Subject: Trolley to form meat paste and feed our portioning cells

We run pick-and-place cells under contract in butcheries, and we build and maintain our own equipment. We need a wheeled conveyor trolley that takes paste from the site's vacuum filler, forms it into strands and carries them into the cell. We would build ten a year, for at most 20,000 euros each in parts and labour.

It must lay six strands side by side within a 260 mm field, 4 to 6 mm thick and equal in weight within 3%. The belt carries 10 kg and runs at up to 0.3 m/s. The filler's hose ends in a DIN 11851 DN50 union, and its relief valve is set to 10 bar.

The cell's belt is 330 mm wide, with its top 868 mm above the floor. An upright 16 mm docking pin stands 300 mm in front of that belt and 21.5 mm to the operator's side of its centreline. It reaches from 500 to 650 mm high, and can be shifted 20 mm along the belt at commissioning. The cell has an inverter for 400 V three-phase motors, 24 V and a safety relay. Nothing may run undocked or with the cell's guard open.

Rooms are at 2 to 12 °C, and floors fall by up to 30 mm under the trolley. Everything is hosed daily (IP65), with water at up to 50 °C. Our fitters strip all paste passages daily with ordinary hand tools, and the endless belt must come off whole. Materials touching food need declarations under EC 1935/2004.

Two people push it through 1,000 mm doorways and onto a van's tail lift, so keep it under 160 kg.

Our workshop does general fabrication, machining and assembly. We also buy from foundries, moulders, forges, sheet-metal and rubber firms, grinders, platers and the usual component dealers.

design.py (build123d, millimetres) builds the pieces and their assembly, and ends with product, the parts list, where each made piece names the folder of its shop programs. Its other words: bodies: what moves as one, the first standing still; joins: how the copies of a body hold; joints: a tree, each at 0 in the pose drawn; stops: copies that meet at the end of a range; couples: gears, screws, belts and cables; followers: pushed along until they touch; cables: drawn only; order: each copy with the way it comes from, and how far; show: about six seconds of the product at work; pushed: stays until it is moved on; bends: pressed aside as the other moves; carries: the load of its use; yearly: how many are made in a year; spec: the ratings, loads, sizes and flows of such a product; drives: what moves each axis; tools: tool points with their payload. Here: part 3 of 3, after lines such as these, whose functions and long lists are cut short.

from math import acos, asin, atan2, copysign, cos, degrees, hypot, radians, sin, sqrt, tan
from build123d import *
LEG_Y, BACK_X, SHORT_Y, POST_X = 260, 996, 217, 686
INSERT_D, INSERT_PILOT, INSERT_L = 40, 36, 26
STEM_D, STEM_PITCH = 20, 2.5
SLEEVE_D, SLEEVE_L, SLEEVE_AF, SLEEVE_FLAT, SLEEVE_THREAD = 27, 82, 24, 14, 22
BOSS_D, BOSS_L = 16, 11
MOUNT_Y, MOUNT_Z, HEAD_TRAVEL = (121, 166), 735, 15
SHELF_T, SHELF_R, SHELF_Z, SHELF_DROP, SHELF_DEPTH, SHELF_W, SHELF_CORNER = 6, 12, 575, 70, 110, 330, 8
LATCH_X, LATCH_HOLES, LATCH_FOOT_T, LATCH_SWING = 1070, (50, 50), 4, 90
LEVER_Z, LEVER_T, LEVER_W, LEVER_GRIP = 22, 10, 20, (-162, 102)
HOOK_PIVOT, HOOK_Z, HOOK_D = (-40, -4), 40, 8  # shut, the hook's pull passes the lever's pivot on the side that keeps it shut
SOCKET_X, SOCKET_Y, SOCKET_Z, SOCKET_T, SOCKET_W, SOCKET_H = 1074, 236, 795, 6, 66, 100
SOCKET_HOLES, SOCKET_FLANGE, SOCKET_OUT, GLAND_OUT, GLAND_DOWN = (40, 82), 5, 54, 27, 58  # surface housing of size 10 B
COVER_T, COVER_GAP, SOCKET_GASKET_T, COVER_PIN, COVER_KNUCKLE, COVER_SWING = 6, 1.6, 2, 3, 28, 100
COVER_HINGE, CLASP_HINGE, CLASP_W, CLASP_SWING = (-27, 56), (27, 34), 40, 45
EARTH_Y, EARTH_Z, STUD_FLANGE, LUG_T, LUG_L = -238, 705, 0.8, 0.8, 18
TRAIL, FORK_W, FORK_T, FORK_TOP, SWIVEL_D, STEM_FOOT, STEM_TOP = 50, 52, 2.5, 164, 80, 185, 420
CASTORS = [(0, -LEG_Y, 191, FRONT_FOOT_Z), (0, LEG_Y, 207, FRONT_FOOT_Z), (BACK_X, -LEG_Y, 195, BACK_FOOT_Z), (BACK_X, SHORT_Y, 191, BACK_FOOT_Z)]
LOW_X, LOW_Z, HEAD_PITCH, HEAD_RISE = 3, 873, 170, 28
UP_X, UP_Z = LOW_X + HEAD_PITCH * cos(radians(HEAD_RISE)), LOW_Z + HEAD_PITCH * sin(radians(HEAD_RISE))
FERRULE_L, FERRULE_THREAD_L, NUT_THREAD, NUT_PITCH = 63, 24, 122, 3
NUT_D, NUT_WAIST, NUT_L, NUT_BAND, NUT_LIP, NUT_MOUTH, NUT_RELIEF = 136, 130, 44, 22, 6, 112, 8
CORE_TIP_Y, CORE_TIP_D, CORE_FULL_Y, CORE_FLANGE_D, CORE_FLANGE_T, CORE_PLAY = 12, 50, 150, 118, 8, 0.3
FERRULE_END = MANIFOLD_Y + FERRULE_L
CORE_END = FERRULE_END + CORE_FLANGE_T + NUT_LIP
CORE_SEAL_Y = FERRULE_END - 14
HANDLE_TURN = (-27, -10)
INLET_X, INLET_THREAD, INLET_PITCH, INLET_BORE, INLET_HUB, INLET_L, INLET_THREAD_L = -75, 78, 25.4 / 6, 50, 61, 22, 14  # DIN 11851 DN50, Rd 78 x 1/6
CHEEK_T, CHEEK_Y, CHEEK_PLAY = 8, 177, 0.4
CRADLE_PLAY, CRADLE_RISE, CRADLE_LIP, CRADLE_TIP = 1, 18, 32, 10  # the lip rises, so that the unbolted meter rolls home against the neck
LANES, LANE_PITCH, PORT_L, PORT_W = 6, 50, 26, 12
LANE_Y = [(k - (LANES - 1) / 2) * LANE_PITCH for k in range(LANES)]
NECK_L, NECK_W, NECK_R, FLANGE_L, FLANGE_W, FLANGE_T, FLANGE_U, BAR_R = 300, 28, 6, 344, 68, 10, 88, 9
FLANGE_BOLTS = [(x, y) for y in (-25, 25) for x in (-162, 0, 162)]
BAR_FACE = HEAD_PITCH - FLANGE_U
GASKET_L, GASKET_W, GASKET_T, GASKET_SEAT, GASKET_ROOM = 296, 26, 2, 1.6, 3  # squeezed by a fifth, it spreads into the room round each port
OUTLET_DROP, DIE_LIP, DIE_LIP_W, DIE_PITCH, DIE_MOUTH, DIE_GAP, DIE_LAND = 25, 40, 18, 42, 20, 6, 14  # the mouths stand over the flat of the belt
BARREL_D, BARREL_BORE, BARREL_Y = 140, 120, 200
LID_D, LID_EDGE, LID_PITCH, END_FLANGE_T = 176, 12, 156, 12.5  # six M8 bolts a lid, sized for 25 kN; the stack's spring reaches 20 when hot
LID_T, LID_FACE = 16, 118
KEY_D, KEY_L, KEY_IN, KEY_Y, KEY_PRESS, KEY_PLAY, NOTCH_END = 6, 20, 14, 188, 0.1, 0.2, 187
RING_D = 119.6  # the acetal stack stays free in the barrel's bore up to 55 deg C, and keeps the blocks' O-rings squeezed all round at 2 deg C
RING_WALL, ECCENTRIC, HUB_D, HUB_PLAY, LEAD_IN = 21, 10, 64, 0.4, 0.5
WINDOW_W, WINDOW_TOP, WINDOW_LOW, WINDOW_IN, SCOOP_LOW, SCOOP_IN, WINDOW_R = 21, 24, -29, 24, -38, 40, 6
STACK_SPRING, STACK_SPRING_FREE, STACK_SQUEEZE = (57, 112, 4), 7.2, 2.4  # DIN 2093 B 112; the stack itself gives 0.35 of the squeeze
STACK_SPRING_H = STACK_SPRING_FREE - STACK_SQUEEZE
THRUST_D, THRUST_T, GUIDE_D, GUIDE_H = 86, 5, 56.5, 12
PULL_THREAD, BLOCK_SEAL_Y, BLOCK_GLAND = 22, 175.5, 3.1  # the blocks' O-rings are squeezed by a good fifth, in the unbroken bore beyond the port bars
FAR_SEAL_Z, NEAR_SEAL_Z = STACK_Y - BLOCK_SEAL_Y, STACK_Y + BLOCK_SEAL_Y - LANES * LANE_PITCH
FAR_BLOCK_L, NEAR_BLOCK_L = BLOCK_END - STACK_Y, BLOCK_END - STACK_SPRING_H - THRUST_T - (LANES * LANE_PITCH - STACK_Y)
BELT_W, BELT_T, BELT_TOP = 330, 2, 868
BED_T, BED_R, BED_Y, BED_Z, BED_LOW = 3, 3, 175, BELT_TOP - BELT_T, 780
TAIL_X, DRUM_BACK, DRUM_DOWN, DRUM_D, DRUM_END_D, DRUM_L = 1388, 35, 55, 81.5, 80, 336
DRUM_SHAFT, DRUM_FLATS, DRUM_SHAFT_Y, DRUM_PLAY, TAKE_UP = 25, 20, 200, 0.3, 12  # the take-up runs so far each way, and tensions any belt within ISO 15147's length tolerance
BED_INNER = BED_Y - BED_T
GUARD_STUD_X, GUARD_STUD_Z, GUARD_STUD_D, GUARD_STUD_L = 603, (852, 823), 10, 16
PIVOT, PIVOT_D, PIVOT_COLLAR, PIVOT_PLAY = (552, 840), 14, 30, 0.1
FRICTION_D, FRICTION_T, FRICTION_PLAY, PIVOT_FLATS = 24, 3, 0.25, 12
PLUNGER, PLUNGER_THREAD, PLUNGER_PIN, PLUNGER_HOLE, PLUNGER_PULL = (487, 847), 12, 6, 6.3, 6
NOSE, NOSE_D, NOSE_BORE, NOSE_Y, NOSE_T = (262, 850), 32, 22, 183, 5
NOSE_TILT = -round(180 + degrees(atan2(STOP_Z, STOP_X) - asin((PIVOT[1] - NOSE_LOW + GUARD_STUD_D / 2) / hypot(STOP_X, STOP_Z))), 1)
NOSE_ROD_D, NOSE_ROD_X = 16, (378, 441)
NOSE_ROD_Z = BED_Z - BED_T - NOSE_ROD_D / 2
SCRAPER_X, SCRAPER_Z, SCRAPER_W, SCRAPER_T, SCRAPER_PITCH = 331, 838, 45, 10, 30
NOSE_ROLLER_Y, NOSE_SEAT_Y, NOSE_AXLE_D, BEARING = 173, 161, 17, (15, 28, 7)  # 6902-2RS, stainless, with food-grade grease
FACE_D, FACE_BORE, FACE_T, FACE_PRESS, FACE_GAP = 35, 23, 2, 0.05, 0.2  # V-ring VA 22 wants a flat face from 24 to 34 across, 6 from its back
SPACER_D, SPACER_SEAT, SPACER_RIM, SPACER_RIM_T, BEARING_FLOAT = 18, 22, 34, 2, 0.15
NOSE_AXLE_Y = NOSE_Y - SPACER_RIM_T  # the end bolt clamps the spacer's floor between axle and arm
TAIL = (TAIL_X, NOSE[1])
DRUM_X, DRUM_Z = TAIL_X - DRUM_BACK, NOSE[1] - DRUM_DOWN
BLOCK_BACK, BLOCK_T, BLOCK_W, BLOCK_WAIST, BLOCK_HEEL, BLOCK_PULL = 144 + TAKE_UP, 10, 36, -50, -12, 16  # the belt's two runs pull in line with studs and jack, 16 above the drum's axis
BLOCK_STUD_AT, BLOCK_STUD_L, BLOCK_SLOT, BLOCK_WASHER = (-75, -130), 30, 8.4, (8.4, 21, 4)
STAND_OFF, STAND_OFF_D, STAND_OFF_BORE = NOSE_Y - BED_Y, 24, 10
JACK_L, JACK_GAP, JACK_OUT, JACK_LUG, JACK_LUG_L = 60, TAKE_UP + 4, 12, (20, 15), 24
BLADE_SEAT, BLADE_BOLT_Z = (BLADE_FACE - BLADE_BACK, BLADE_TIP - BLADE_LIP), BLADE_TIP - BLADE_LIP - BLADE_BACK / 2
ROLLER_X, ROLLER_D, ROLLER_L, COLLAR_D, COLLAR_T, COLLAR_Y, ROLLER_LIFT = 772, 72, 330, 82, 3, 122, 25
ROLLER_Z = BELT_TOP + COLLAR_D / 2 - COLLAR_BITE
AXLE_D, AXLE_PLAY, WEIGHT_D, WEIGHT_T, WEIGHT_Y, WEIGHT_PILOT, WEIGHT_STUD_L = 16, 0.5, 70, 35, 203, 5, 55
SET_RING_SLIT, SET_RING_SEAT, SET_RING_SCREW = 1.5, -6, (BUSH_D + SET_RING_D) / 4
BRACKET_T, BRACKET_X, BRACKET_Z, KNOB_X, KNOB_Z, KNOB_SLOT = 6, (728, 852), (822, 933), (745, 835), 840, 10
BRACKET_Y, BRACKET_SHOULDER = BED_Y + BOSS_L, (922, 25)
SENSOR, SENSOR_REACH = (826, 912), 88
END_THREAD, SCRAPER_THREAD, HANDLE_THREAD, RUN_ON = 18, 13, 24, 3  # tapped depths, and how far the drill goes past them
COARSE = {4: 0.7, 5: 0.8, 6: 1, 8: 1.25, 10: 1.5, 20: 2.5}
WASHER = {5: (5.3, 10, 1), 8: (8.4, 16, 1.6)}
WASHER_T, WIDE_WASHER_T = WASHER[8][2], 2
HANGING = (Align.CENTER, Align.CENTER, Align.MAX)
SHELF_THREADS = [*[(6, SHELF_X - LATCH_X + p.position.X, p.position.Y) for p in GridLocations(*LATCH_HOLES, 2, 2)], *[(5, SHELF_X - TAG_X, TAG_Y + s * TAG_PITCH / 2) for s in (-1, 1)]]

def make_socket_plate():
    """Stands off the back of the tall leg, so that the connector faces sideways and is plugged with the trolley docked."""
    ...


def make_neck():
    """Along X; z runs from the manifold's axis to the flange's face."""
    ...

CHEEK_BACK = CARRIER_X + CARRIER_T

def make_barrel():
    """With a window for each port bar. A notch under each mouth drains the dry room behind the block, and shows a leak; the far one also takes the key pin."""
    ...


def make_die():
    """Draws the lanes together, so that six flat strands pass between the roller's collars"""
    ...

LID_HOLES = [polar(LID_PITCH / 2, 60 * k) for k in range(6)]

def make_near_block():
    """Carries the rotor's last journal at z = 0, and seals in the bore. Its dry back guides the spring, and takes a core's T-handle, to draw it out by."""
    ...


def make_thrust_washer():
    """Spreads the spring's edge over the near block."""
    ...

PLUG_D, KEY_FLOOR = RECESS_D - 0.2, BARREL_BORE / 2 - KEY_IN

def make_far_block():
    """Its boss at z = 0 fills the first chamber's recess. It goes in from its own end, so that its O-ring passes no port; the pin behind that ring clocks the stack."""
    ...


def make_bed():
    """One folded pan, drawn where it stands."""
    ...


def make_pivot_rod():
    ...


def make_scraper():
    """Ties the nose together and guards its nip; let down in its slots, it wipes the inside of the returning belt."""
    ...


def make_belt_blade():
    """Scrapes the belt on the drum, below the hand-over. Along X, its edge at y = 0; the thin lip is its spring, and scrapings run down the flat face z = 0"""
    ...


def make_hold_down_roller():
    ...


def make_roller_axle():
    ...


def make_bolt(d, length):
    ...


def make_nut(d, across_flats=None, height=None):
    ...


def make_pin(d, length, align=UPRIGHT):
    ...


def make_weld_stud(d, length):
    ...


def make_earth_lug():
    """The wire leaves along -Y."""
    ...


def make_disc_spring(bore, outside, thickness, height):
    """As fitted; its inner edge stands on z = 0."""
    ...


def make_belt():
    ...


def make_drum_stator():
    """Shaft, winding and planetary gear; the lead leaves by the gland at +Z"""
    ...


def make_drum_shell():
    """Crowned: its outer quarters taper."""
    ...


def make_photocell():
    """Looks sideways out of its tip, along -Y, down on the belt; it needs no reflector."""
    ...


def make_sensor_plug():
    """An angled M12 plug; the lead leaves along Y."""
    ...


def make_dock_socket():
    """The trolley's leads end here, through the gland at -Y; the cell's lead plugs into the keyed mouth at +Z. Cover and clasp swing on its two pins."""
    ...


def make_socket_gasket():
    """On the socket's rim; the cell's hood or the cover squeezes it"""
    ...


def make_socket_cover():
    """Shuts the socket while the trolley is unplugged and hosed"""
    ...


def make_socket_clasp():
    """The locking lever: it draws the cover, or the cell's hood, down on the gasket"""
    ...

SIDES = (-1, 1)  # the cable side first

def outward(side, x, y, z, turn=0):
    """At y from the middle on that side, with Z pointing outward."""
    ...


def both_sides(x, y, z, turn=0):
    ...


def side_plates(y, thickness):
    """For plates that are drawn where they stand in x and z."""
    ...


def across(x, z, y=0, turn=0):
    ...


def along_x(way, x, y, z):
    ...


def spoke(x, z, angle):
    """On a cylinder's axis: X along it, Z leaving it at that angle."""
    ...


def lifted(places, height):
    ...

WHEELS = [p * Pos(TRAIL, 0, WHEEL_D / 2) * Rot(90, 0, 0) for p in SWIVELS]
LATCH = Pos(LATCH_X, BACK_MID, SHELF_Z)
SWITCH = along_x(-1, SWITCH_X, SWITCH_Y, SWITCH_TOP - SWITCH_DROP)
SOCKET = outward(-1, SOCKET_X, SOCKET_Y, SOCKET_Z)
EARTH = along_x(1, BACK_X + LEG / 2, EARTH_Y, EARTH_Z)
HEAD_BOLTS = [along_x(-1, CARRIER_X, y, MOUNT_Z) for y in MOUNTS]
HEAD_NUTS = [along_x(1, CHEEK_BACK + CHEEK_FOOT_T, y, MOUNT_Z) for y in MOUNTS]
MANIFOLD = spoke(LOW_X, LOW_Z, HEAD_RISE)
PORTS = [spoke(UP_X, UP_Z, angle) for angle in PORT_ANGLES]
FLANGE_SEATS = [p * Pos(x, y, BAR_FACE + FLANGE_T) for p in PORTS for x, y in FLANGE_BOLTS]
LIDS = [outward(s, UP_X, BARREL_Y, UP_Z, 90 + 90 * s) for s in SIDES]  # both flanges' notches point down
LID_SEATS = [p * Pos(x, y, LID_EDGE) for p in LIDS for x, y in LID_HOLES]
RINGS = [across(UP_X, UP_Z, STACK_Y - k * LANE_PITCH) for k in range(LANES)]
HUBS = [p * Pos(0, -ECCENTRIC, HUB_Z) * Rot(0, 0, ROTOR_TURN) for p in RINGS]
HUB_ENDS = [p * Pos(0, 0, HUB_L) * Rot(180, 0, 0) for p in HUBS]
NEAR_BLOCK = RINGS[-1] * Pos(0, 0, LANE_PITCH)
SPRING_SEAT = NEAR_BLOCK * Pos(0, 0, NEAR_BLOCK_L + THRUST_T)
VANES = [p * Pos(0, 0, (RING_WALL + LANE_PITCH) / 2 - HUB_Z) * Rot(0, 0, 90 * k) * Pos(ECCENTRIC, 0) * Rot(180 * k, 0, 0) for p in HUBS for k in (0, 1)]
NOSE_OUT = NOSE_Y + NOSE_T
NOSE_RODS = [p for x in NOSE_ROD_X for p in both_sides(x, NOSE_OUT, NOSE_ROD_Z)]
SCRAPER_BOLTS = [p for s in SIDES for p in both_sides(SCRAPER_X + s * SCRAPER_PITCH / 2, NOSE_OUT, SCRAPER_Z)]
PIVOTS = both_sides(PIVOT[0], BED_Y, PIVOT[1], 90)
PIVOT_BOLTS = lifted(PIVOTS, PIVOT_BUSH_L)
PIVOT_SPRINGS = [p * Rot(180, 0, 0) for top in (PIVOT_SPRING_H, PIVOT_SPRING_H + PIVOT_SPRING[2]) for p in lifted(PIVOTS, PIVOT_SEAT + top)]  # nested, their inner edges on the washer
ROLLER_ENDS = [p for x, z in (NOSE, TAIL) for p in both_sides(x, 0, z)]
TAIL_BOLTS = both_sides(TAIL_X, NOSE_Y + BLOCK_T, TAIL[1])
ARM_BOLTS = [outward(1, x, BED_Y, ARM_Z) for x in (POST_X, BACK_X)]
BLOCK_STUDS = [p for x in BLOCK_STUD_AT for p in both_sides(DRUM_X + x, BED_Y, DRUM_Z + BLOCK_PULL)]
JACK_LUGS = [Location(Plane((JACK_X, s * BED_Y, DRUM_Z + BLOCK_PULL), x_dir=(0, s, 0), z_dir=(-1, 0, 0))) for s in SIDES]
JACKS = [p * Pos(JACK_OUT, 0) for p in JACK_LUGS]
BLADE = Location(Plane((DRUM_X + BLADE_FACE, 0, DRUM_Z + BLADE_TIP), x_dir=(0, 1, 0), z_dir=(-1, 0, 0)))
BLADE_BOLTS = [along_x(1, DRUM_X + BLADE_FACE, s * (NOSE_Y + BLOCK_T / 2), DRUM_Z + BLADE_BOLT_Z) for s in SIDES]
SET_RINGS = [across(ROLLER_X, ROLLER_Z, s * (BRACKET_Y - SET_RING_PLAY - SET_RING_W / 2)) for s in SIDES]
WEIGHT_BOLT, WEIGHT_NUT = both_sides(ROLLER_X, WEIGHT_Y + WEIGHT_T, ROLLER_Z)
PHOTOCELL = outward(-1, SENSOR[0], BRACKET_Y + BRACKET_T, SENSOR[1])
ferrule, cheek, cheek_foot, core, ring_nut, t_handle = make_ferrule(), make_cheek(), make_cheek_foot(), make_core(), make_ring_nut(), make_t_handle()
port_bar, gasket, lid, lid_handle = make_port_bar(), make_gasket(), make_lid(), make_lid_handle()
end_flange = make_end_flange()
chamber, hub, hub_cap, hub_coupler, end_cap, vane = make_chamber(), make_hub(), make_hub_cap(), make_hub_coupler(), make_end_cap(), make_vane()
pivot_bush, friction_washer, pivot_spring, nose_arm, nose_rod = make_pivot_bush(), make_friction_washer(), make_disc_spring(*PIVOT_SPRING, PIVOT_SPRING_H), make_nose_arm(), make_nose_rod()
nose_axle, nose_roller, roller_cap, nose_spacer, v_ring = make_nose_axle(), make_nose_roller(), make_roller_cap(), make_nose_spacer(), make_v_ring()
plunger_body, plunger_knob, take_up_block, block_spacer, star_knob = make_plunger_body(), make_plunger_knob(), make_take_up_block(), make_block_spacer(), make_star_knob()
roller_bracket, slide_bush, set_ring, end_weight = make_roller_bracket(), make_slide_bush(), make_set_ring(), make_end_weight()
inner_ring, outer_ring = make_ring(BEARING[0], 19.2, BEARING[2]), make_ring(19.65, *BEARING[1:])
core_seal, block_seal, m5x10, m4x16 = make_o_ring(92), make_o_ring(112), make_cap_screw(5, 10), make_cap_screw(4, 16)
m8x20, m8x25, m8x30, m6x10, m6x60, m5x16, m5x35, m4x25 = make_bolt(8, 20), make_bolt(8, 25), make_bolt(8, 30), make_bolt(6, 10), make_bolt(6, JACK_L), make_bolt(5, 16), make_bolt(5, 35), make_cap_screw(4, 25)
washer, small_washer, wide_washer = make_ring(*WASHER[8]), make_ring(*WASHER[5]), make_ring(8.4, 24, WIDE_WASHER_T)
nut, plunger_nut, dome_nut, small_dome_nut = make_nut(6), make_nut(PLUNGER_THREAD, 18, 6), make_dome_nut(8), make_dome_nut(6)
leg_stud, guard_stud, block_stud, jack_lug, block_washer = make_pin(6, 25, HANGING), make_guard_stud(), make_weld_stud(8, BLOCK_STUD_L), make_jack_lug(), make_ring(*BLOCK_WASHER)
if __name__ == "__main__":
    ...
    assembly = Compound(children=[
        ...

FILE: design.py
        MANIFOLD * make_neck(),  # Neck-1
        *[p * cheek for p in side_plates(CHEEK_Y, CHEEK_T)],  # Cheek
        *[along_x(1, CHEEK_BACK, s * sum(MOUNT_Y) / 2, MOUNT_Z) * cheek_foot for s in SIDES],  # Cheek foot
        *[p * washer for p in HEAD_BOLTS + HEAD_NUTS],  # Head washer
        *[p * m8x30 for p in lifted(HEAD_BOLTS, WASHER_T)],  # Head bolt
        *[p * dome_nut for p in lifted(HEAD_NUTS, WASHER_T)],  # Head nut
        *[p * core for p in both_sides(LOW_X, 0, LOW_Z)],  # Core
        *[p * core_seal for p in both_sides(LOW_X, CORE_SEAL_Y, LOW_Z)],  # Core seal
        *[outward(s, LOW_X, CORE_END, LOW_Z, turn) * t_handle for s, turn in zip(SIDES, HANDLE_TURN)],  # T-handle
        *[p * ring_nut for p in both_sides(LOW_X, CORE_END, LOW_Z, 52)],  # Ring nut
        across(UP_X, UP_Z) * make_barrel(),  # Barrel-1
        Pos(UP_X, KEY_Y, UP_Z - KEY_FLOOR - KEY_L) * make_pin(KEY_D, KEY_L),  # Key pin-1
        *[p * port_bar for p in PORTS],  # Port bar
        *[p * gasket for p in lifted(PORTS, BAR_FACE - GASKET_SEAT)],  # Gasket
        PORTS[1] * Pos(0, 0, BAR_FACE) * make_die(),  # Die-1
        *[p * washer for p in FLANGE_SEATS],  # Flange washer
        *[p * m8x25 for p in lifted(FLANGE_SEATS, WASHER_T)],  # Flange bolt
        *[p * lid for p in LIDS],  # Lid
        *[p * lid_handle for p in lifted(LIDS, LID_T)],  # Lid handle
        *[p * end_flange for p in LIDS],  # End flange
        *[p * washer for p in LID_SEATS],  # Lid washer
        *[p * m8x25 for p in lifted(LID_SEATS, WASHER_T)],  # Lid bolt
        RINGS[0] * make_far_block(),  # Far block-1
        NEAR_BLOCK * make_near_block(),  # Near block-1
        *[p * block_seal for p in (NEAR_BLOCK * Pos(0, 0, NEAR_SEAL_Z), RINGS[0] * Pos(0, 0, FAR_SEAL_Z))],  # Block seal
        SPRING_SEAT * Pos(0, 0, -THRUST_T) * make_thrust_washer(),  # Thrust washer-1
        SPRING_SEAT * make_disc_spring(*STACK_SPRING, STACK_SPRING_H),  # Stack spring-1
        *[p * chamber for p in RINGS],  # Chamber
        *[p * hub for p in HUBS],  # Hub
        *[p * end_cap for p in (HUBS[0], HUB_ENDS[-1])],  # End cap
        *[p * hub_cap for p in HUBS[1:]],  # Hub cap
        *[p * hub_coupler for p in HUB_ENDS[:-1]],  # Hub coupler
        *[p * vane for p in VANES],  # Vane
        Pos() * make_bed(),  # Bed-1
        *[p * guard_stud for z in GUARD_STUD_Z for p in both_sides(GUARD_STUD_X, BED_Y, z)],  # Guard stud
        *[p * washer for p in ARM_BOLTS],  # Arm washer
        *[p * m8x20 for p in lifted(ARM_BOLTS, WASHER_T)],  # Arm bolt
        across(*PIVOT) * make_pivot_rod(),  # Pivot rod-1
        *[p * pivot_bush for p in PIVOTS],  # Pivot bush
        *[p * pivot_spring for p in PIVOT_SPRINGS],  # Pivot spring
        *[p * friction_washer for p in lifted(PIVOTS, NOSE_Y - BED_Y - FRICTION_T) + lifted(PIVOTS, NOSE_OUT - BED_Y)],  # Friction washer
        *[p * wide_washer for p in PIVOT_BOLTS + both_sides(NOSE[0], NOSE_OUT, NOSE[1]) + TAIL_BOLTS + [WEIGHT_NUT]],  # Wide washer
        *[p * m8x30 for p in lifted(PIVOT_BOLTS, WIDE_WASHER_T)],  # Pivot bolt
        *[p * nose_arm for p in side_plates(NOSE_Y, NOSE_T)],  # Nose arm
        *[across(x, NOSE_ROD_Z) * nose_rod for x in NOSE_ROD_X],  # Nose rod
        across(SCRAPER_X, SCRAPER_Z) * make_scraper(),  # Scraper-1
        *[p * washer for p in NOSE_RODS],  # Nose washer
        *[p * m8x20 for p in lifted(NOSE_RODS, WASHER_T) + both_sides(NOSE[0], NOSE_OUT + WIDE_WASHER_T, NOSE[1])],  # Nose bolt
        *[p * small_washer for p in SCRAPER_BOLTS],  # Scraper washer
        *[p * m5x16 for p in lifted(SCRAPER_BOLTS, WASHER[5][2])],  # Scraper bolt
        *[across(*at) * nose_axle for at in (NOSE, TAIL)],  # Nose axle
        *[across(*at) * nose_roller for at in (NOSE, TAIL)],  # Nose roller
        *[p * inner_ring for p in lifted(ROLLER_ENDS, NOSE_SEAT_Y)],  # Bearing inner
        *[p * outer_ring for p in lifted(ROLLER_ENDS, NOSE_SEAT_Y)],  # Bearing outer
        *[p * Rot(180, 0, 0) * roller_cap for p in lifted(ROLLER_ENDS, NOSE_ROLLER_Y + FACE_T)],  # Roller cap
        *[p * Rot(180, 0, 0) * nose_spacer for p in lifted(ROLLER_ENDS, NOSE_Y)],  # Nose spacer
        *[p * Rot(180, 0, 0) * v_ring for p in lifted(ROLLER_ENDS, NOSE_Y - SPACER_RIM_T)],  # V-ring
        *[p * plunger_body for p in both_sides(PLUNGER[0], NOSE_OUT, PLUNGER[1])],  # Plunger body
        *[p * plunger_knob for p in both_sides(PLUNGER[0], NOSE_OUT, PLUNGER[1])],  # Plunger knob
        *[p * Rot(180, 0, 0) * plunger_nut for p in both_sides(PLUNGER[0], NOSE_Y, PLUNGER[1])],  # Plunger nut
        across(DRUM_X, DRUM_Z) * make_drum_stator(),  # Drum stator-1
        across(DRUM_X, DRUM_Z) * make_drum_shell(),  # Drum shell-1
        *[Pos(DRUM_X, 0, DRUM_Z) * p * take_up_block for p in side_plates(NOSE_Y, BLOCK_T)],  # Take-up block
        *[p * m8x25 for p in lifted(TAIL_BOLTS, WIDE_WASHER_T)],  # Tail bolt
        *[p * block_stud for p in BLOCK_STUDS],  # Block stud
        *[p * block_spacer for p in BLOCK_STUDS],  # Block spacer
        *[p * block_washer for p in lifted(BLOCK_STUDS, STAND_OFF + BLOCK_T)],  # Block washer
        *[p * dome_nut for p in lifted(BLOCK_STUDS, STAND_OFF + BLOCK_T + BLOCK_WASHER[2])],  # Block nut
        *[p * jack_lug for p in JACK_LUGS],  # Jack lug
        *[p * m6x60 for p in lifted(JACKS, JACK_L - JACK_GAP)],  # Jack screw
        BLADE * make_belt_blade(),  # Belt blade-1
        *[p * small_washer for p in BLADE_BOLTS],  # Blade washer
        *[p * m5x35 for p in lifted(BLADE_BOLTS, WASHER[5][2])],  # Blade bolt
        Rot(90, 0, 0) * make_belt(),  # Belt-1
        *[p * roller_bracket for p in side_plates(BRACKET_Y, BRACKET_T)],  # Roller bracket
        *[p * star_knob for x in KNOB_X for p in both_sides(x, BRACKET_Y + BRACKET_T, KNOB_Z)],  # Star knob
        across(ROLLER_X, ROLLER_Z) * make_hold_down_roller(),  # Hold-down roller-1
        across(ROLLER_X, ROLLER_Z) * make_roller_axle(),  # Roller axle-1
        *[p * slide_bush for p in both_sides(ROLLER_X, WEIGHT_Y, ROLLER_Z)],  # Slide bush
        *[p * set_ring for p in SET_RINGS],  # Set ring
        *[p * Pos(SET_RING_SEAT, SET_RING_SCREW) * Rot(0, -90, 0) * m4x16 for p in SET_RINGS],  # Set ring screw
        *[p * end_weight for p in both_sides(ROLLER_X, WEIGHT_Y, ROLLER_Z)],  # End weight
        WEIGHT_BOLT * washer,  # Weight washer-1
        WEIGHT_BOLT * Pos(0, 0, WASHER_T) * make_bolt(8, 45),  # Weight bolt-1
        WEIGHT_NUT * Pos(0, 0, WIDE_WASHER_T + 8) * make_pin(8, WEIGHT_STUD_L, HANGING),  # Weight stud-1
        WEIGHT_NUT * Pos(0, 0, WIDE_WASHER_T) * dome_nut,  # Weight nut-1
        PHOTOCELL * make_photocell(),  # Photocell-1
        PHOTOCELL * make_nut(12, 17, 4),  # Photocell nut-1
        PHOTOCELL * Pos(0, 0, 14) * make_sensor_plug(),  # Sensor plug-1
        SOCKET * Pos(0, 0, -SOCKET_T) * make_socket_plate(),  # Socket plate-1
        SOCKET * make_dock_socket(),  # Dock socket-1
        SOCKET * make_socket_gasket(),  # Socket gasket-1
        SOCKET * make_socket_cover(),  # Socket cover-1
        SOCKET * make_socket_clasp(),  # Socket clasp-1
        *[SOCKET * Pos(0, 0, SOCKET_FLANGE) * p * m5x10 for p in GridLocations(*SOCKET_HOLES, 2, 2)],  # Socket screw
        EARTH * make_weld_stud(6, 10),  # Earth stud-1
        EARTH * Pos(0, 0, STUD_FLANGE) * make_earth_lug(),  # Earth lug-1
        EARTH * Pos(0, 0, STUD_FLANGE + LUG_T) * nut,  # Earth nut-1
    ])

# ================================================================ product
def copies(name, first, last=None):
    """Copies first to last of a piece; with one number, all up to it."""
    return [f"{name}-{k}" for k in (range(first, last + 1) if last else range(1, first + 1))]


def each(number, *names):
    return [f"{name}-{number}" for name in names]


def thread(d, start, end, male=False, pitch=None):
    return {"male": male, "d": d, "pitch": pitch or COARSE[d], "from": list(start), "to": list(end)}


def axial(d, z0, z1, male=False, pitch=None):
    return thread(d, (0, 0, z0), (0, 0, z1), male, pitch)


def end_holes(half):
    return [axial(8, s * half, s * (half - END_THREAD)) for s in SIDES]


def made(name, material, finish, *threads):
    piece = {"folder": name.lower().replace(" ", "_").replace("-", "_"), "material": material, "finish": finish}
    return {name: {**piece, "threads": list(threads)} if threads else piece}


def unit(name, finish, material, grams, *threads):
    piece = {"bought": name, "finish": finish, "material": material, "grams": grams}
    return {**piece, "threads": list(threads)} if threads else piece


def put(pieces, way=None, travel=40, **more):
    step = {"put": [pieces] if isinstance(pieces, str) else pieces, **more}
    return {**step, "from": list(way), "travel": travel} if way else step


def group(name, *steps):
    return {"group": name, "steps": list(steps)}


def joint(name, kind, on, moves, at, axis, **more):
    return {"name": name, "type": kind, "on": on, "moves": moves, "at": list(at), "axis": list(axis), **more}


def x_of(place):
    return tuple(Plane(place).x_dir)


def z_of(place):
    return tuple(Plane(place).z_dir)


V2A, V4A, POM = "stainless steel 304", "stainless steel 316", "acetal (POM)"
BLASTED, BRIGHT, WHITE, BLUE, BLACK = "stainless steel", "polished stainless steel", "white plastic", "#1428a8 plastic", "black plastic"
CASTOR = "swivel castor 140 mm, stainless, M20 stem, total lock, 1500 N"
DRUM = "drum motor 81.5 x 336, crowned, stainless, with food-grade NBR lagging, 400 V 85 W, planetary gear, 0.33 m/s, IP69K, thermal switch"
INDEX = "index plunger M12x1.5, pin 6, stroke 6, spring loaded, with rest position: a quarter turn locks it out"
TOGGLE = "over-centre toggle latch with pivoted, adjustable hook, side mount, stainless, 3 kN"
GUARD = "coded non-contact safety switch 24 V, 2 outputs that are on only while its actuator is there, IP69K"
CONNECTOR = "rectangular connector in its housing, size 10 B, 18 pins and earth, 500 V 16 A, with a four-way gland, hinged cover and locking lever: IP65 both mated and shut"
X, Y, Z, NX, NY, NZ = (1, 0, 0), (0, 1, 0), (0, 0, 1), (-1, 0, 0), (0, -1, 0), (0, 0, -1)
PAIRS = [(1, "near", NY), (2, "far", Y)]
STEM_TURN = 360 / STEM_PITCH  # degrees a millimetre

pieces = {
    **{k: v for name in ("Front leg", "Tall leg", "Short leg", "Post", "Leg cap", "Post cap", "Leg foot", "Near rail", "Far rail", "Front rail", "Back rail", "Head carrier", "Dock bar", "Cleat",
                         "Cheek", "Cheek foot", "Bed", "Scraper") for k, v in made(name, V2A, BLASTED).items()},
    **made("Leg insert", V2A, BLASTED, axial(STEM_D, 0, INSERT_L)),
    **made("Lock sleeve", V2A, BRIGHT, axial(STEM_D, 0, -SLEEVE_THREAD)),
    **made("Dock plate", V2A, BLASTED, *[thread(d, (x, y, 0), (x, y, SHELF_T)) for d, x, y in SHELF_THREADS]),
    **made("Front arm", V2A, BLASTED, axial(8, 0, -END_THREAD)),
    **made("Back arm", V2A, BLASTED, axial(8, 0, -END_THREAD)),
    **made("Boss", V2A, BRIGHT, axial(6, 0, BOSS_L)),
    **made("Switch plate", V2A, BLASTED),
    **made("Socket plate", V2A, BLASTED),
    **made("Manifold tube", V4A, BRIGHT),
    **made("Ferrule", V4A, BRIGHT, axial(NUT_THREAD, FERRULE_L, FERRULE_L - FERRULE_THREAD_L, True, NUT_PITCH)),
    **made("Inlet stub", V4A, BRIGHT),
    **made("Neck", V4A, BRIGHT),
    **made("Core", POM, WHITE, axial(10, CORE_END, CORE_END - HANDLE_THREAD)),
    **made("Ring nut", V2A, BRIGHT, axial(NUT_THREAD, -NUT_L, -NUT_LIP - NUT_RELIEF, False, NUT_PITCH)),
    **made("Barrel", V4A, BRIGHT),
    **made("Port bar", V4A, BRIGHT),
    **made("Gasket", "silicone", "#2a56c8 rubber"),
    **made("Die", V4A, BRIGHT),
    **made("Lid", V4A, BRIGHT),
    **made("Lid handle", V4A, BRIGHT),
    **made("End flange", V4A, BRIGHT, *[thread(8, (x, y, 0), (x, y, -END_FLANGE_T)) for x, y in LID_HOLES]),
    **made("Far block", POM, WHITE),
    **made("Near block", POM, WHITE, axial(10, NEAR_BLOCK_L + GUIDE_H, NEAR_BLOCK_L + GUIDE_H - PULL_THREAD)),
    **made("Thrust washer", V2A, BRIGHT),
    **made("Chamber", POM, WHITE),
    **made("Hub", POM, WHITE),  # nylon would swell tight in the wet
    **made("End cap", V4A, BRIGHT),
    **made("Hub cap", V4A, BRIGHT),
    **made("Hub coupler", V4A, BRIGHT),
    **made("Vane", V4A, BRIGHT),
    **made("Pivot rod", V2A, BLASTED, *end_holes(BED_INNER)),
    **made("Pivot bush", "phosphor bronze", "bronze"),
    **made("Friction washer", "phosphor bronze", "bronze"),
    **made("Nose arm", V2A, BLASTED),
    **made("Nose rod", V2A, BRIGHT, *end_holes(NOSE_Y)),
    **made("Nose axle", V2A, BRIGHT, *end_holes(NOSE_AXLE_Y)),
    **made("Nose roller", V2A, BRIGHT),
    **made("Roller cap", V2A, BRIGHT),
    **made("Nose spacer", V2A, BRIGHT),
    **made("Take-up block", V2A, BLASTED, thread(5, (BLADE_SEAT[0], BLADE_BOLT_Z, BLOCK_T / 2), (BLADE_SEAT[0] - SCRAPER_THREAD, BLADE_BOLT_Z, BLOCK_T / 2))),
    **made("Block spacer", V2A, BRIGHT),
    **made("Jack lug", V2A, BLASTED, thread(6, (JACK_OUT, 0, 0), (JACK_OUT, 0, JACK_LUG_L))),
    **made("Belt blade", POM, BLUE),
    **made("Roller bracket", V2A, BRIGHT, thread(12, (*SENSOR, 0), (*SENSOR, BRACKET_T), pitch=1)),
    **made("Hold-down roller", POM, BLUE),
    **made("Roller axle", V2A, BRIGHT, *end_holes(WEIGHT_Y + WEIGHT_PILOT)),
    **made("Slide bush", POM, BLUE),
    **made("End weight", V2A, BRIGHT),
    "Castor stem": unit(CASTOR, BRIGHT, V2A, 750, axial(STEM_D, STEM_TOP, STEM_FOOT + SLEEVE_L - SLEEVE_THREAD - 2 * STEM_PITCH, True)),
    "Castor fork": unit(CASTOR, BRIGHT, V2A, 650),
    "Castor wheel": unit(CASTOR, "#dfe6ee plastic", "PA6", 180),
    "Castor tyre": unit(CASTOR, "dark grey rubber", "TPU", 110),
    "Latch base": unit(TOGGLE, BRIGHT, V2A, 230),
    "Latch lever": unit(TOGGLE, BRIGHT, V2A, 260),
    "Latch hook": unit(TOGGLE, BRIGHT, V2A, 60),
    "Latch grip": unit(TOGGLE, "#c8281c plastic", "PVC", 40),
    "Latch trigger": unit(TOGGLE, "#c8281c plastic", "PVC", 5),
    "Dock tag": unit("coded actuator for a non-contact safety switch, IP69K", BLACK, "PBT-GF30", 12),
    "Switch head": unit(GUARD, "#e0381a plastic", "PBT-GF30", 50),
    "Switch body": unit(GUARD, "#b08a28 plastic", "PC", 35),
    "Switch sensor": unit(GUARD, "#c8b060 plastic", "PBT-GF30", 5),
    "T-handle": unit("T-handle 100 with stud M10x20", "#3c4044 plastic", "PA6-GF30", 70, axial(10, 0, -20, True)),
    "Plunger body": unit(INDEX, BRIGHT, V2A, 25, axial(PLUNGER_THREAD, 0, -NOSE_T - 6, True, 1.5)),
    "Plunger knob": unit(INDEX, BLACK, V2A, 16),
    "Star knob": unit("star knob 36 with stud M6x16", BLACK, "PA6-GF30", 18, axial(6, 0, -16, True)),

    "Set ring": unit("slit clamping collar 28 x 46 x 11", BLACK, "PA6-GF30", 16, thread(4, (SET_RING_SLIT / 2, SET_RING_SCREW, 0), (13, SET_RING_SCREW, 0))),
    "Drum stator": unit(DRUM, BLASTED, V2A, 3600),
    "Drum shell": unit(DRUM, BRIGHT, V2A, 2400),
    "Belt": unit("endless conveyor belt, food grade polyurethane 330 x 2, 2410 long inside, 6 N/mm at 1% stretch, fitted at 0.2%", "#12b0e8 plastic", "TPU", 1800),
    "V-ring": unit("V-ring seal VA 22", "black rubber", "rubber NBR", 2),
    "Stack spring": unit("disc spring DIN 2093 B 112, 112 x 57 x 4, 7.2 high when free, stainless 1.4568, 15 kN as fitted", BRIGHT, "stainless spring steel 301", 230),
    "Pivot spring": unit("disc spring DIN 2093 A 28, 28 x 14.2 x 1.5, 2.15 high when free, stainless 1.4568, 2.4 kN as fitted", BRIGHT, "stainless spring steel 301", 5),
    "Block washer": unit("thick washer DIN 7349 M8", BRIGHT, V2A, 9),
    "Guard stud": unit("tapped weld stud ISO 13918, M6 in 10 x 16", BRIGHT, V2A, 8),
    "Block stud": unit("weld stud ISO 13918 M8x30", BRIGHT, V2A, 12, axial(8, STUD_FLANGE, BLOCK_STUD_L, True)),
    "Earth stud": unit("weld stud ISO 13918 M6x10", BRIGHT, V2A, 3, axial(6, STUD_FLANGE, 10, True)),
    "Earth lug": unit("toothed ring terminal M6 for 2.5 mm2, tinned", "tin", "copper", 2),
    "Inlet fitting": unit("short welding male part DIN 11851 DN50, Rd 78 x 1/6, 316L", BRIGHT, V4A, 270),
    "Inlet seal": unit("seal ring DIN 11851 DN50, 54 x 64 x 5", "black rubber", "rubber NBR", 5),
    "Wide washer": unit("large washer ISO 7093 M8", BRIGHT, V2A, 6),
    "Photocell": unit("diffuse photoelectric sensor M12x1 with background suppression, side-looking, 24 V, IP69K", BRIGHT, V4A, 45, axial(12, -BRACKET_T - 8, 20, True, 1)),
    "Photocell nut": unit("lock nut M12x1 for sensors", BRIGHT, V2A, 4, axial(12, 0, 4, False, 1)),
    "Sensor plug": unit("angled M12 plug, 4 pins, IP69K", "#f08018 plastic", "PVC", 15, axial(12, 0, 6, False, 1)),
    "Dock socket": unit(CONNECTOR, "#787c7c paint", "aluminium A380", 260),
    "Socket gasket": unit(CONNECTOR, "black rubber", "rubber NBR", 2),
    "Socket cover": unit(CONNECTOR, "#787c7c paint", "aluminium A380", 50),
    "Socket clasp": unit(CONNECTOR, BLACK, "PA6-GF30", 12),
    **{name: {"bought": size, "material": V2A, "finish": BRIGHT} for size, names in {
        "ISO4017 M8x20": ("Arm bolt", "Nose bolt"), "ISO4017 M8x25": ("Lid bolt", "Flange bolt", "Dock bolt", "Tail bolt"), "ISO4017 M8x30": ("Pivot bolt", "Head bolt"), "ISO4017 M8x45": ("Weight bolt",),
        "ISO4017 M6x10": ("Latch bolt",), "ISO4017 M6x60": ("Jack screw",), "ISO4017 M5x16": ("Scraper bolt", "Tag bolt"), "ISO4017 M5x35": ("Blade bolt",),
        "ISO4762 M4x25": ("Switch screw",), "ISO4762 M5x10": ("Socket screw",), "ISO4762 M4x16": ("Set ring screw",), "ROD M6x25": ("Leg stud",), "ROD M8x55": ("Weight stud",),
        "ISO7089 M8": ("Lid washer", "Dock washer", "Head washer", "Flange washer", "Arm washer", "Nose washer", "Weight washer"), "ISO7089 M5": ("Scraper washer", "Blade washer"),
        "ISO4032 M6": ("Lock nut", "Earth nut"), "ISO4035 M12x1.5": ("Plunger nut",), "DIN1587 M6": ("Stud nut",), "DIN1587 M8": ("Dock nut", "Head nut", "Block nut", "Weight nut"), "ISO2338 6x20": ("Key pin",), "BEARING 6902": ("Bearing inner", "Bearing outer")}.items() for name in names},
    "Core seal": {"bought": "ORING 92x4", "material": "rubber NBR"},
    "Block seal": {"bought": "ORING 112x4", "material": "rubber NBR"},
}

bodies = {
    "frame": ["Front leg-1"],
    "head": [*each(1, "Manifold tube", "Inlet stub", "Inlet fitting", "Inlet seal", "Neck", "Barrel", "Key pin", "Die", "Far block", "Near block", "Thrust washer", "Stack spring"),
             *[c for n in (1, 2) for c in each(n, "Ferrule", "Cheek", "Cheek foot", "Port bar", "Gasket", "Lid", "Lid handle", "Block seal")],
             *copies("End flange", 2), *copies("Lid washer", 12), *copies("Lid bolt", 12),
             *copies("Head washer", 8), *copies("Head bolt", 4), *copies("Head nut", 4), *copies("Flange washer", 12), *copies("Flange bolt", 12), *copies("Chamber", LANES)],
    "rotor": copies("Hub", LANES) + copies("End cap", 2) + copies("Hub cap", LANES - 1) + copies("Hub coupler", LANES - 1),
    **{f"vane {n}": [f"Vane-{n}"] for n in range(1, 2 * LANES + 1)},
    **{f"{side} core": each(n, "Core", "Core seal", "T-handle") for n, side, _ in PAIRS},
    **{f"{side} nut": each(n, "Ring nut") for n, side, _ in PAIRS},
    "nose": [*each(1, "Scraper", "Nose axle"), *[c for n in (1, 2) for c in each(n, "Nose arm", "Nose rod", "Bearing inner", "Nose spacer", "V-ring", "Plunger body", "Plunger nut")],
             *copies("Wide washer", 3, 4), *copies("Nose washer", 4), *copies("Nose bolt", 6), *copies("Scraper washer", 4), *copies("Scraper bolt", 4)],
    "nose roller": ["Nose roller-1", *copies("Bearing outer", 2), *copies("Roller cap", 2)],
    "tail roller": ["Nose roller-2", *copies("Bearing outer", 3, 4), *copies("Roller cap", 3, 4)],
    **{f"{side} plunger": each(n, "Plunger knob") for n, side, _ in PAIRS},
    "drum": ["Drum shell-1"],
    "roller axle": [*each(1, "Roller axle", "Weight washer", "Weight bolt", "Weight stud", "Weight nut"), "Wide washer-7", *[c for n in (1, 2) for c in each(n, "Slide bush", "Set ring", "Set ring screw", "End weight")]],
    "roller": ["Hold-down roller-1"],
    "latch": each(1, "Latch lever", "Latch grip", "Latch trigger"),
    "latch hook": ["Latch hook-1"],
    "socket cover": ["Socket cover-1"],
    "socket clasp": ["Socket clasp-1"],
    **{f"{body} {n}": each(n, *names) for n in range(1, 5) for body, names in (("stem", ["Castor stem"]), ("sleeve", ["Lock sleeve"]), ("fork", ["Castor fork"]), ("wheel", ["Castor wheel", "Castor tyre"]))},
}

LEGS = ["Front leg-1", "Front leg-2", "Tall leg-1", "Short leg-1"]
# Welds are TIG and closed all round; guard, block and earth studs are stud-welded. Steel screws without a lock nut get thread locker; those undone for washing get food-grade grease instead, so that their stainless threads don't seize.
# Neck, stub and port bars are bevelled, purged and welded through the whole wall. The end flanges are bevelled and welded flush, because the cheeks stand only 2.5 behind them. Both weldments are then stress relieved, and only then machined:
# the barrel is bored, faced and honed from 2.5 of stock a side, and the gasket faces of bars and neck are milled from 2.
welds = [
    *[(piece, leg) for piece, a, b in (("Front rail-1", 0, 1), ("Head carrier-1", 0, 1), ("Near rail-1", 0, 2), ("Far rail-1", 1, 3), ("Back rail-1", 2, 3), ("Dock bar-1", 2, 3)) for leg in (LEGS[a], LEGS[b])],
    *[pair for n, leg in enumerate(LEGS, 1) for pair in ((f"Leg cap-{n}", leg), (f"Leg foot-{n}", leg), (f"Leg insert-{n}", f"Leg foot-{n}"))],
    ("Post-1", "Near rail-1"), ("Post cap-1", "Post-1"), ("Switch plate-1", "Post-1"), ("Socket plate-1", "Tall leg-1"), ("Earth stud-1", "Tall leg-1"), ("Front arm-1", "Post-1"), ("Back arm-1", "Tall leg-1"), ("Cleat-1", "Front leg-2"),
    *[(f"Boss-{n}", LEGS[(n - 1) // 2]) for n in range(1, 5)], *[(c, "Bed-1") for c in copies("Boss", 5, 8) + copies("Guard stud", 4) + copies("Block stud", 4) + copies("Jack lug", 2)],
    ("Neck-1", "Manifold tube-1"), ("Inlet stub-1", "Manifold tube-1"), ("Inlet fitting-1", "Inlet stub-1"),
    *[pair for n in (1, 2) for pair in ((f"Ferrule-{n}", "Manifold tube-1"), (f"Cheek-{n}", "Manifold tube-1"), (f"Cheek foot-{n}", f"Cheek-{n}"), (f"Port bar-{n}", "Barrel-1"), (f"End flange-{n}", "Barrel-1"), (f"Lid handle-{n}", f"Lid-{n}"))],
]
joins = [
    *[[a, b, "weld"] for a, b in welds],
    ["Inlet seal-1", "Inlet fitting-1", "press"], ["Block seal-1", "Near block-1", "press"], ["Block seal-2", "Far block-1", "press"],
    ["Key pin-1", "Far block-1", "press"],
    *[[f"{name}-{n}", f"Nose roller-{(n + 1) // 2}", "press"] for n in range(1, 5) for name in ("Bearing outer", "Roller cap")],
    *[join for n in (1, 2) for join in ([f"Slide bush-{n}", "Roller axle-1", "press"], [f"Set ring-{n}", f"Slide bush-{n}", "clamp"], [f"Core seal-{n}", f"Core-{n}", "press"])],
]

ROTOR_AT = (UP_X, 0, UP_Z - ECCENTRIC)
SLEEVE_DOWN = [(z - SLEEVE_L - STEM_FOOT) * STEM_TURN for *_, z in CASTORS]
joints = [
    joint("belt drum", "hinge", "frame", "drum", (DRUM_X, 0, DRUM_Z), Y),
    joint("nose tip-up", "hinge", "frame", "nose", (PIVOT[0], 0, PIVOT[1]), Y, range=[NOSE_TILT, 0], after={"near plunger": PLUNGER_PULL, "far plunger": PLUNGER_PULL}, holds_by=["Friction washer-1", "Nose arm-1"]),  # it is pushed down to slacken the belt and stays at any angle; level, the plungers lock it
    joint("nose roller", "hinge", "nose", "nose roller", (NOSE[0], 0, NOSE[1]), Y),
    joint("tail roller", "hinge", "frame", "tail roller", (TAIL_X, 0, TAIL[1]), Y),
    joint("roller lift", "slide", "frame", "roller axle", (ROLLER_X, 0, ROLLER_Z), Z, range=[0, ROLLER_LIFT], lifts_off=True, holds_by="load"),
    joint("hold-down roller", "hinge", "roller axle", "roller", (ROLLER_X, 0, ROLLER_Z), Y),
    joint("head height", "slide", "frame", "head", (CHEEK_BACK, 0, MOUNT_Z), Z, range=[-HEAD_TRAVEL, HEAD_TRAVEL], holds_by=["Head washer-1", "Head carrier-1"]),
    joint("rotor", "hinge", "head", "rotor", ROTOR_AT, Y),
    *[joint(f"vane {n}", "slide", "rotor", f"vane {n}", p.position, x_of(p), range=[-2 * ECCENTRIC, 0]) for n, p in enumerate(VANES, 1)],
    joint("latch", "hinge", "frame", "latch", (LATCH * Pos(0, 0, LEVER_Z)).position, NZ, range=[0, LATCH_SWING], holds_by="hand"),  # the hook's pull keeps it on its stop, past centre
    joint("latch hook", "hinge", "latch", "latch hook", (LATCH * Pos(*HOOK_PIVOT, HOOK_Z)).position, Z, range=[-LATCH_SWING, LATCH_SWING], holds_by="hand"),
    joint("socket clasp", "hinge", "frame", "socket clasp", (SOCKET * Pos(CLASP_HINGE[0], 0, CLASP_HINGE[1])).position, Z, range=[0, CLASP_SWING], holds_by="hand"),
    joint("socket cover", "hinge", "frame", "socket cover", (SOCKET * Pos(COVER_HINGE[0], 0, COVER_HINGE[1])).position, NZ, range=[0, COVER_SWING], after={"socket clasp": CLASP_SWING}, holds_by=each(1, "Socket clasp", "Socket cover")),
    *[j for n, side, way in PAIRS for j in (
        joint(f"{side} plunger", "slide", "nose", f"{side} plunger", (PLUNGER[0], way[1] * NOSE_OUT, PLUNGER[1]), way, range=[0, PLUNGER_PULL], holds_by=each(n, "Plunger knob", "Plunger body")),
        joint(f"{side} nut", "screw", "head", f"{side} nut", (LOW_X, way[1] * FERRULE_END, LOW_Z), way, pitch=NUT_PITCH, range=[0, 360 * 11], comes_out=True),
        joint(f"{side} core", "turn-slide", "head", f"{side} core", (LOW_X, way[1] * CORE_SEAL_Y, LOW_Z), way, range={"slide": [0, FERRULE_END - CORE_TIP_Y], "turn": [-180, 180]}, comes_out=True, after={f"{side} nut": 360 * 11}))],
    # A stem is set as far out as it still fills its insert; it has no stop there, and screws right out when a castor is changed.
    *[j for n, ((x, y, _, z), wheel, down) in enumerate(zip(CASTORS, WHEELS, SLEEVE_DOWN), 1) for j in (
        joint(f"height {n}", "screw", "frame", f"stem {n}", (x, y, z), NZ, pitch=STEM_PITCH, range=[-down, (STEM_TOP - z - INSERT_L) * STEM_TURN], after={f"lock {n}": -down}, holds_by=each(n, "Lock sleeve", "Leg insert")),
        joint(f"lock {n}", "screw", f"stem {n}", f"sleeve {n}", (x, y, z), Z, pitch=STEM_PITCH, range=[-down, 0]),
        joint(f"swivel {n}", "hinge", f"stem {n}", f"fork {n}", (x, y, FORK_TOP), Z),
        joint(f"wheel {n}", "hinge", f"fork {n}", f"wheel {n}", wheel.position, z_of(wheel)))],
]

INLET_WAY, OUTLET_WAY = z_of(PORTS[0]), z_of(PORTS[1])
order = [
    put("Front leg-1"), put(["Front rail-1", "Head carrier-1"], Y), put("Front leg-2", Y), put(["Near rail-1", "Far rail-1"], X),
    group("back frame", put("Tall leg-1"), put(["Back rail-1", "Dock bar-1"], Y), put("Short leg-1", Y)), put("@back frame", X),
    put("Post-1", Z, 60), put([*copies("Leg cap", 4), "Post cap-1"], Z),
    *[step for n in range(1, 5) for step in (group(f"foot {n}", put(f"Leg foot-{n}"), put(f"Leg insert-{n}", Z)), put(f"@foot {n}", NZ))],
    put(["Front arm-1", "Back arm-1"], NY, 500), put("Switch plate-1", NX), put(copies("Boss", 4), NX), put(["Cleat-1", "Socket plate-1", "Earth stud-1"], X),
    *[step for n in range(1, 5) for step in (group(f"castor {n}", put(each(n, "Castor stem", "Castor fork", "Castor wheel", "Castor tyre")), put(f"Lock sleeve-{n}", Z, 220)), put(f"@castor {n}", NZ, 130))],
    put(copies("Leg stud", 4), NX), put(copies("Lock nut", 4), NX), put(copies("Stud nut", 4), NX),
    put("Dock plate-1", X), put(copies("Dock washer", 2), NX), put(copies("Dock bolt", 2), NX), put(copies("Dock washer", 3, 4), X), put(copies("Dock nut", 2), X),
    put(each(1, "Latch base", "Latch lever", "Latch hook", "Latch grip", "Latch trigger"), Z), put(copies("Latch bolt", 4), Z, 12), put("Dock tag-1", Z), put(copies("Tag bolt", 2), Z),
    put(each(1, "Switch head", "Switch body", "Switch sensor"), NX), put(copies("Switch screw", 2), NX), put(each(1, "Dock socket", "Socket gasket", "Socket cover", "Socket clasp"), NY), put(copies("Socket screw", 4), NY, 90),
    put("Earth lug-1", X), put("Earth nut-1", X),
    group("bed", put("Bed-1"), *[put([*copies("Boss", 5, 8)[n - 1::2], *copies("Guard stud", 4)[n - 1::2], *copies("Block stud", 4)[n - 1::2], f"Jack lug-{n}"], way) for n, _, way in PAIRS], put("Pivot rod-1", NZ, 80)), put("@bed", Y, 400),
    put(copies("Arm washer", 2), Y), put(copies("Arm bolt", 2), Y),
    *[group(name, put(f"Nose axle-{k}"), put(f"Nose roller-{k}", Y, 400),
            *[step for n, way in ((2 * k - 1, NY), (2 * k, Y)) for step in (put(each(n, "Bearing inner", "Bearing outer"), way), *[put(c, way) for c in each(n, "Roller cap", "V-ring", "Nose spacer")])])
      for k, name in enumerate(("nose roller", "tail roller"), 1)],
    *[group(f"{side} arm", put(f"Nose arm-{n}"), put(each(n, "Plunger body", "Plunger knob"), way), put(f"Plunger nut-{n}", (0, -way[1], 0))) for n, side, way in PAIRS],
    *[put(c, way) for n, _, way in PAIRS for c in (f"Pivot bush-{n}", f"Pivot spring-{n}", f"Pivot spring-{n + 2}", f"Friction washer-{n}")],
    put("@near arm", NY), put("Friction washer-3", NY), put("Wide washer-1", NY), put("Pivot bolt-1", NY),
    put("@nose roller", Z), put([*copies("Nose rod", 2), "Scraper-1"], NZ, 60), put("@far arm", Y), put("Friction washer-4", Y), put("Wide washer-2", Y), put("Pivot bolt-2", Y),
    *[step for n, _, way in PAIRS for step in (put([f"Wide washer-{n + 2}", *copies("Nose washer", 4)[n - 1::2], *copies("Scraper washer", 4)[n - 1::2]], way),
                                               put([*copies("Nose bolt", 6)[n - 1::2], *copies("Scraper bolt", 4)[n - 1::2]], way))],
    *[put(copies("Block spacer", 4)[n - 1::2], way) for n, _, way in PAIRS], put("Take-up block-1", NY),
    put(each(1, "Drum stator", "Drum shell"), Y, 420), put("@tail roller", Z), put("Take-up block-2", Y),
    *[step for n, _, way in PAIRS for step in (put([*copies("Block washer", 4)[n - 1::2], f"Wide washer-{n + 4}"], way), put([*copies("Block nut", 4)[n - 1::2], f"Tail bolt-{n}"], way))],
    *[step for n in (1, 2) for step in (group(f"jack {n}", put(f"Jack screw-{n}"), put(f"Lock nut-{n + 4}", X, JACK_L)), put(f"@jack {n}", NX, JACK_L))],
    put("Belt-1", in_place="threaded"),  # the endless belt is slipped on from the far side with the nose folded down
    put("Belt blade-1", X), put(copies("Blade washer", 2), X), put(copies("Blade bolt", 2), X),
    *[step for n, _, way in PAIRS for step in (put(f"Roller bracket-{n}", Z, 120), put(copies("Star knob", 4)[n - 1::2], way, 17))],
    put("Photocell-1", NY, 100), put("Photocell nut-1", NY), put("Sensor plug-1", NY),
    group("hold-down", put("Roller axle-1"), put("Hold-down roller-1", Y, 420), *[put(f"{name}-{n}", way, 60) for n, _, way in PAIRS for name in ("Slide bush", "Set ring", "End weight")],
          put("Weight washer-1", NY), put("Weight bolt-1", NY, 60), put("Weight stud-1", Y, 60), put("Wide washer-7", Y), put("Weight nut-1", Y), put(copies("Set ring screw", 2), NX)),
    put("@hold-down", Z, 80),
    group("manifold", put("Manifold tube-1"), put("Neck-1", z_of(MANIFOLD)), put("Inlet stub-1", NX), put("Inlet fitting-1", NX),
          *[step for n, _, way in PAIRS for step in (group(f"cheek {n}", put(f"Cheek-{n}"), put(f"Cheek foot-{n}", NX)), put(f"@cheek {n}", way, 110), put(f"Ferrule-{n}", way))]),
    put("@manifold", Z, 150), put("Inlet seal-1", NX), put(copies("Head washer", 4), NX), put(copies("Head bolt", 4), NX), put(copies("Head washer", 5, 8), X), put(copies("Head nut", 4), X),
    group("meter", put("Barrel-1"), put("Port bar-1", INLET_WAY), put("Port bar-2", OUTLET_WAY), put("End flange-1", NY), put("End flange-2", Y),
          group("far block", put("Far block-1"), put("Block seal-2", NY), put("Key pin-1", NZ)), put("@far block", Y, 50),
          group("stack", *[step for n in range(1, LANES + 1) for step in (put(f"Chamber-{n}", NY if n > 1 else None), put(f"Hub cap-{n - 1}" if n > 1 else "End cap-1", NY, 70), put(f"Hub-{n}", NY, 70),
                                                                         put(f"Vane-{2 * n - 1}", NY, 50), put(f"Vane-{2 * n}", NY, 50), put(f"Hub coupler-{n}" if n < LANES else "End cap-2", NY))]),
          put("@stack", NY, 420),  # built upright; the barrel is lowered over it
          group("near block", put("Near block-1"), put("Block seal-1", Y)), put("@near block", NY, 80), put("Thrust washer-1", NY), put("Stack spring-1", NY),
          *[step for n, _, way in PAIRS for step in (group(f"lid {n}", put(f"Lid-{n}"), put(f"Lid handle-{n}", way)), put(f"@lid {n}", way),
                                                     put(copies("Lid washer", 6 * n - 5, 6 * n), way),
                                                     put(copies("Lid bolt", 6 * n - 5, 6 * n), way))],
          put("Gasket-1", INLET_WAY), put("Gasket-2", OUTLET_WAY), put("Die-1", OUTLET_WAY), put(copies("Flange washer", 7, 12), OUTLET_WAY), put(copies("Flange bolt", 7, 12), OUTLET_WAY)),
    put("@meter", path=[Plane(spoke(0, 0, CRADLE_RISE)).z_dir * (BARREL_D / 2 + 10), (0, 0, 250)]),
    *[step for n, (_, y) in enumerate(FLANGE_BOLTS, 1) for step in (group(f"neck bolt {n}", put(f"Flange bolt-{n}"), put(f"Flange washer-{n}", z_of(MANIFOLD))),
                                                                   put(f"@neck bolt {n}", path=[Plane(PORTS[0]).z_dir * 15, Plane(PORTS[0]).y_dir * 3 * y]))],
    *[step for n, side, way in PAIRS for step in (group(f"{side} core", put(f"Core-{n}"), put(f"Core seal-{n}", (0, -way[1], 0), 260), put(f"T-handle-{n}", way)),
                                                  put(f"@{side} core", way, 270), put(f"Ring nut-{n}", way, 110))],
]


def cable(d, finish, *points):
    return {"d": d, "finish": finish, "through": [["frame", [round(v, 1) for v in at], [round(v, 2) for v in Vector(way).normalized()]] for at, way in points]}


def into_socket(dx, dy):
    return (SOCKET * Pos(dy, -GLAND_DOWN, GLAND_OUT + dx)).position, Z


# The cell holds inverter, 24 V supply, fuses, safety relay and stop button; all reaches the trolley through the dock socket (16 A a pin).
# 3 x 400 V, 0.3 A (0.8 A at the start), from the cell's inverter, which trips on overload: drum motor, by the grey 7 x 0.75 lead, with earth and the thermal switch. It has no brake or encoder.
# Earth: from the socket's earth contact to the frame's own stud, by the green and yellow 2.5 mm2 wire.
# 24 V, 30 mA, fused at 1 A, to an input of the cell's controller, by the orange 4 x 0.34 lead. It looks down on the outer strand behind the roller, and stops the filler when that stays away for a second: paste has dammed up, or run out.
# 24 V, 2 x 20 mA, from the cell's safety relay: the guard switch's supply and two outputs, by the black 4 x 0.5 lead. The relay, like the stop button, cuts inverter and filler.
# The switch's outputs are on only while the shut guard holds its actuator there. The cell's reader for the dock tag lies in the same circuit, so nothing runs undocked. Guard and reader belong to the cell
SENSOR_OUT, SWITCH_OUT = (PHOTOCELL * Pos(0, 26, 28)).position, (SWITCH * Pos(0, -74, 12)).position
cables = [
    cable(5, "#f58a14 plastic", (SENSOR_OUT, Z), ((815, -245, 968), (-0.4, -1, 0)), ((806, -270, 930), NZ), ((802, -288, 745), NZ), ((812, -312, 600), (0.1, -0.1, -1)),
          ((865, -330, 510), (1, -0.1, -0.4)), ((930, -340, 490), X), ((1040, -335, 520), (0.3, 0.2, 1)), ((1062, -288, 655), (0.1, 0.3, 1)), into_socket(-5, -5)),
    cable(5, "black rubber", (SWITCH_OUT, NZ), ((638, -268, 640), (0, -0.5, -1)), ((648, -320, 525), (0.3, -0.3, -1)), ((715, -318, 460), X), ((800, -322, 482), X), ((950, -330, 468), (1, 0, 0.3)),
          ((1052, -314, 540), (0.3, 0.2, 1)), ((1070, -282, 655), (0.1, 0.3, 1)), into_socket(3, -6)),
    cable(8, "grey rubber", ((DRUM_X, -DRUM_SHAFT_Y - 14, DRUM_Z), NY), ((DRUM_X - 40, -250, DRUM_Z - 15), (-1, 0, -0.5)), ((1180, -250, 720), (-1, 0, -0.8)), ((1110, -258, 685), NX), into_socket(4, 4)),
    cable(3.5, "#9ac832 plastic", ((EARTH * Pos(0, -LUG_L, STUD_FLANGE + 3)).position, NZ), ((1058, -248, 662), (1, -0.5, 0)), into_socket(-6, 4)),
]

LANE_IN, LANE_OUT = [[UP_X + s * (RING_D / 2 + SCOOP_IN) / 2, LANE_Y[-1], UP_Z - ECCENTRIC] for s in SIDES]
MOUTH = list((PORTS[1] * Pos((LANES - 1) * DIE_PITCH / 2, 0, BAR_FACE + FLANGE_T + DIE_LIP - DIE_LAND / 2)).position)

product = {
    "name": "Paste-forming infeed trolley",
    "yearly": 10,
    "pieces": pieces,
    "bodies": bodies,
    "joins": joins,
    "joints": joints,
    "stops": [{"joint": "nose tip-up", "at": 0, "between": ["Nose rod-2", "Bed-1"]}, {"joint": "nose tip-up", "at": NOSE_TILT, "between": ["Nose arm-1", "Guard stud-3"]},
              *[{"joint": f"lock {n}", "at": -down, "between": each(n, "Lock sleeve", "Castor stem")} for n, down in enumerate(SLEEVE_DOWN, 1)],
              *[{"joint": "latch", "at": at, "between": ["Latch lever-1", "Latch base-1"]} for at in (0, LATCH_SWING)],
              {"joint": "roller lift", "at": 0, "between": ["Slide bush-1", "Roller bracket-1"]},
              *[{"joint": "head height", "at": s * HEAD_TRAVEL, "between": ["Head bolt-1", "Head carrier-1"]} for s in SIDES]],
    "couples": [{"follows": "nose roller", "drive": "belt drum", "between": ["Nose roller-1", "Drum shell-1"], "belt": "Belt-1"},
                {"follows": "tail roller", "drive": "belt drum", "between": ["Nose roller-2", "Drum shell-1"], "belt": "Belt-1"},
                {"follows": "hold-down roller", "drive": "belt drum", "between": ["Hold-down roller-1", "Drum shell-1"], "belt": "Belt-1", "crossed": True}],
    "followers": [{"joint": f"vane {n}", "between": [f"Vane-{n}", f"Chamber-{(n + 1) // 2}"], "pushed": True} for n in range(1, 2 * LANES + 1)],
    "bends": [["Belt-1", c] for c in ("Nose roller-1", "Nose axle-1", "Scraper-1", *copies("Nose rod", 2), *copies("Bearing outer", 2), *copies("Bearing inner", 2))],  # the belt goes down with the nose and falls slack
    # The rotor has no motor: the filler's pressure turns it, and a turn gives 1.15 m of strand in each lane.
    "drives": [{"joint": "belt drum", "by": ["Drum stator-1", "Drum shell-1"], "rated": 8.5, "peak": 14, "speed": 447}],
    "tools": [{"on": "Bed-1", "at": [POST_X, 0, BELT_TOP], "payload_kg": 10}],
    "carries": [{"on": ["Bed-1"], "newtons": 100}],
    "cables": cables,
    "order": order,
    "show": [{"move": {"swivel 1": 60, "swivel 2": -60, "latch": LATCH_SWING, "latch hook": LATCH_SWING / 2, "head height": HEAD_TRAVEL - 1}, "seconds": 0.8},
             {"move": {"swivel 1": 0, "swivel 2": 0, "latch": 0, "latch hook": 0, "head height": 0}, "seconds": 0.8},
             {"move": {"belt drum": 360, "rotor": 82}, "seconds": 1.5, "steady": True},
             {"move": {"belt drum": 720, "rotor": 164, "roller lift": 15}, "seconds": 1.5, "steady": True},
             {"move": {"belt drum": 1080, "rotor": 246, "roller lift": 0}, "seconds": 1.5, "steady": True}],
    "spec": {"grams": 125000, "volts": 400, "watts": 85, "ip": 65,
             "loads": [*[{"in": name, "bar": 10} for name in ("Manifold tube-1", "Barrel-1")],  # the setting of the filler's relief valve
                       {"joint": "rotor", "newton_metres": 120}],  # five lanes on a jammed one
             "flows": [{"of": "meat paste", "bar": 10, "in": [INLET_X + INLET_THREAD_L, 0, LOW_Z], "out": LANE_IN, "bore": PORT_W - 2},  # the vanes carry it from the one passage to the other
                       {"of": "meat paste", "bar": 10, "in": LANE_OUT, "out": MOUTH, "bore": DIE_GAP - 1}]},
}
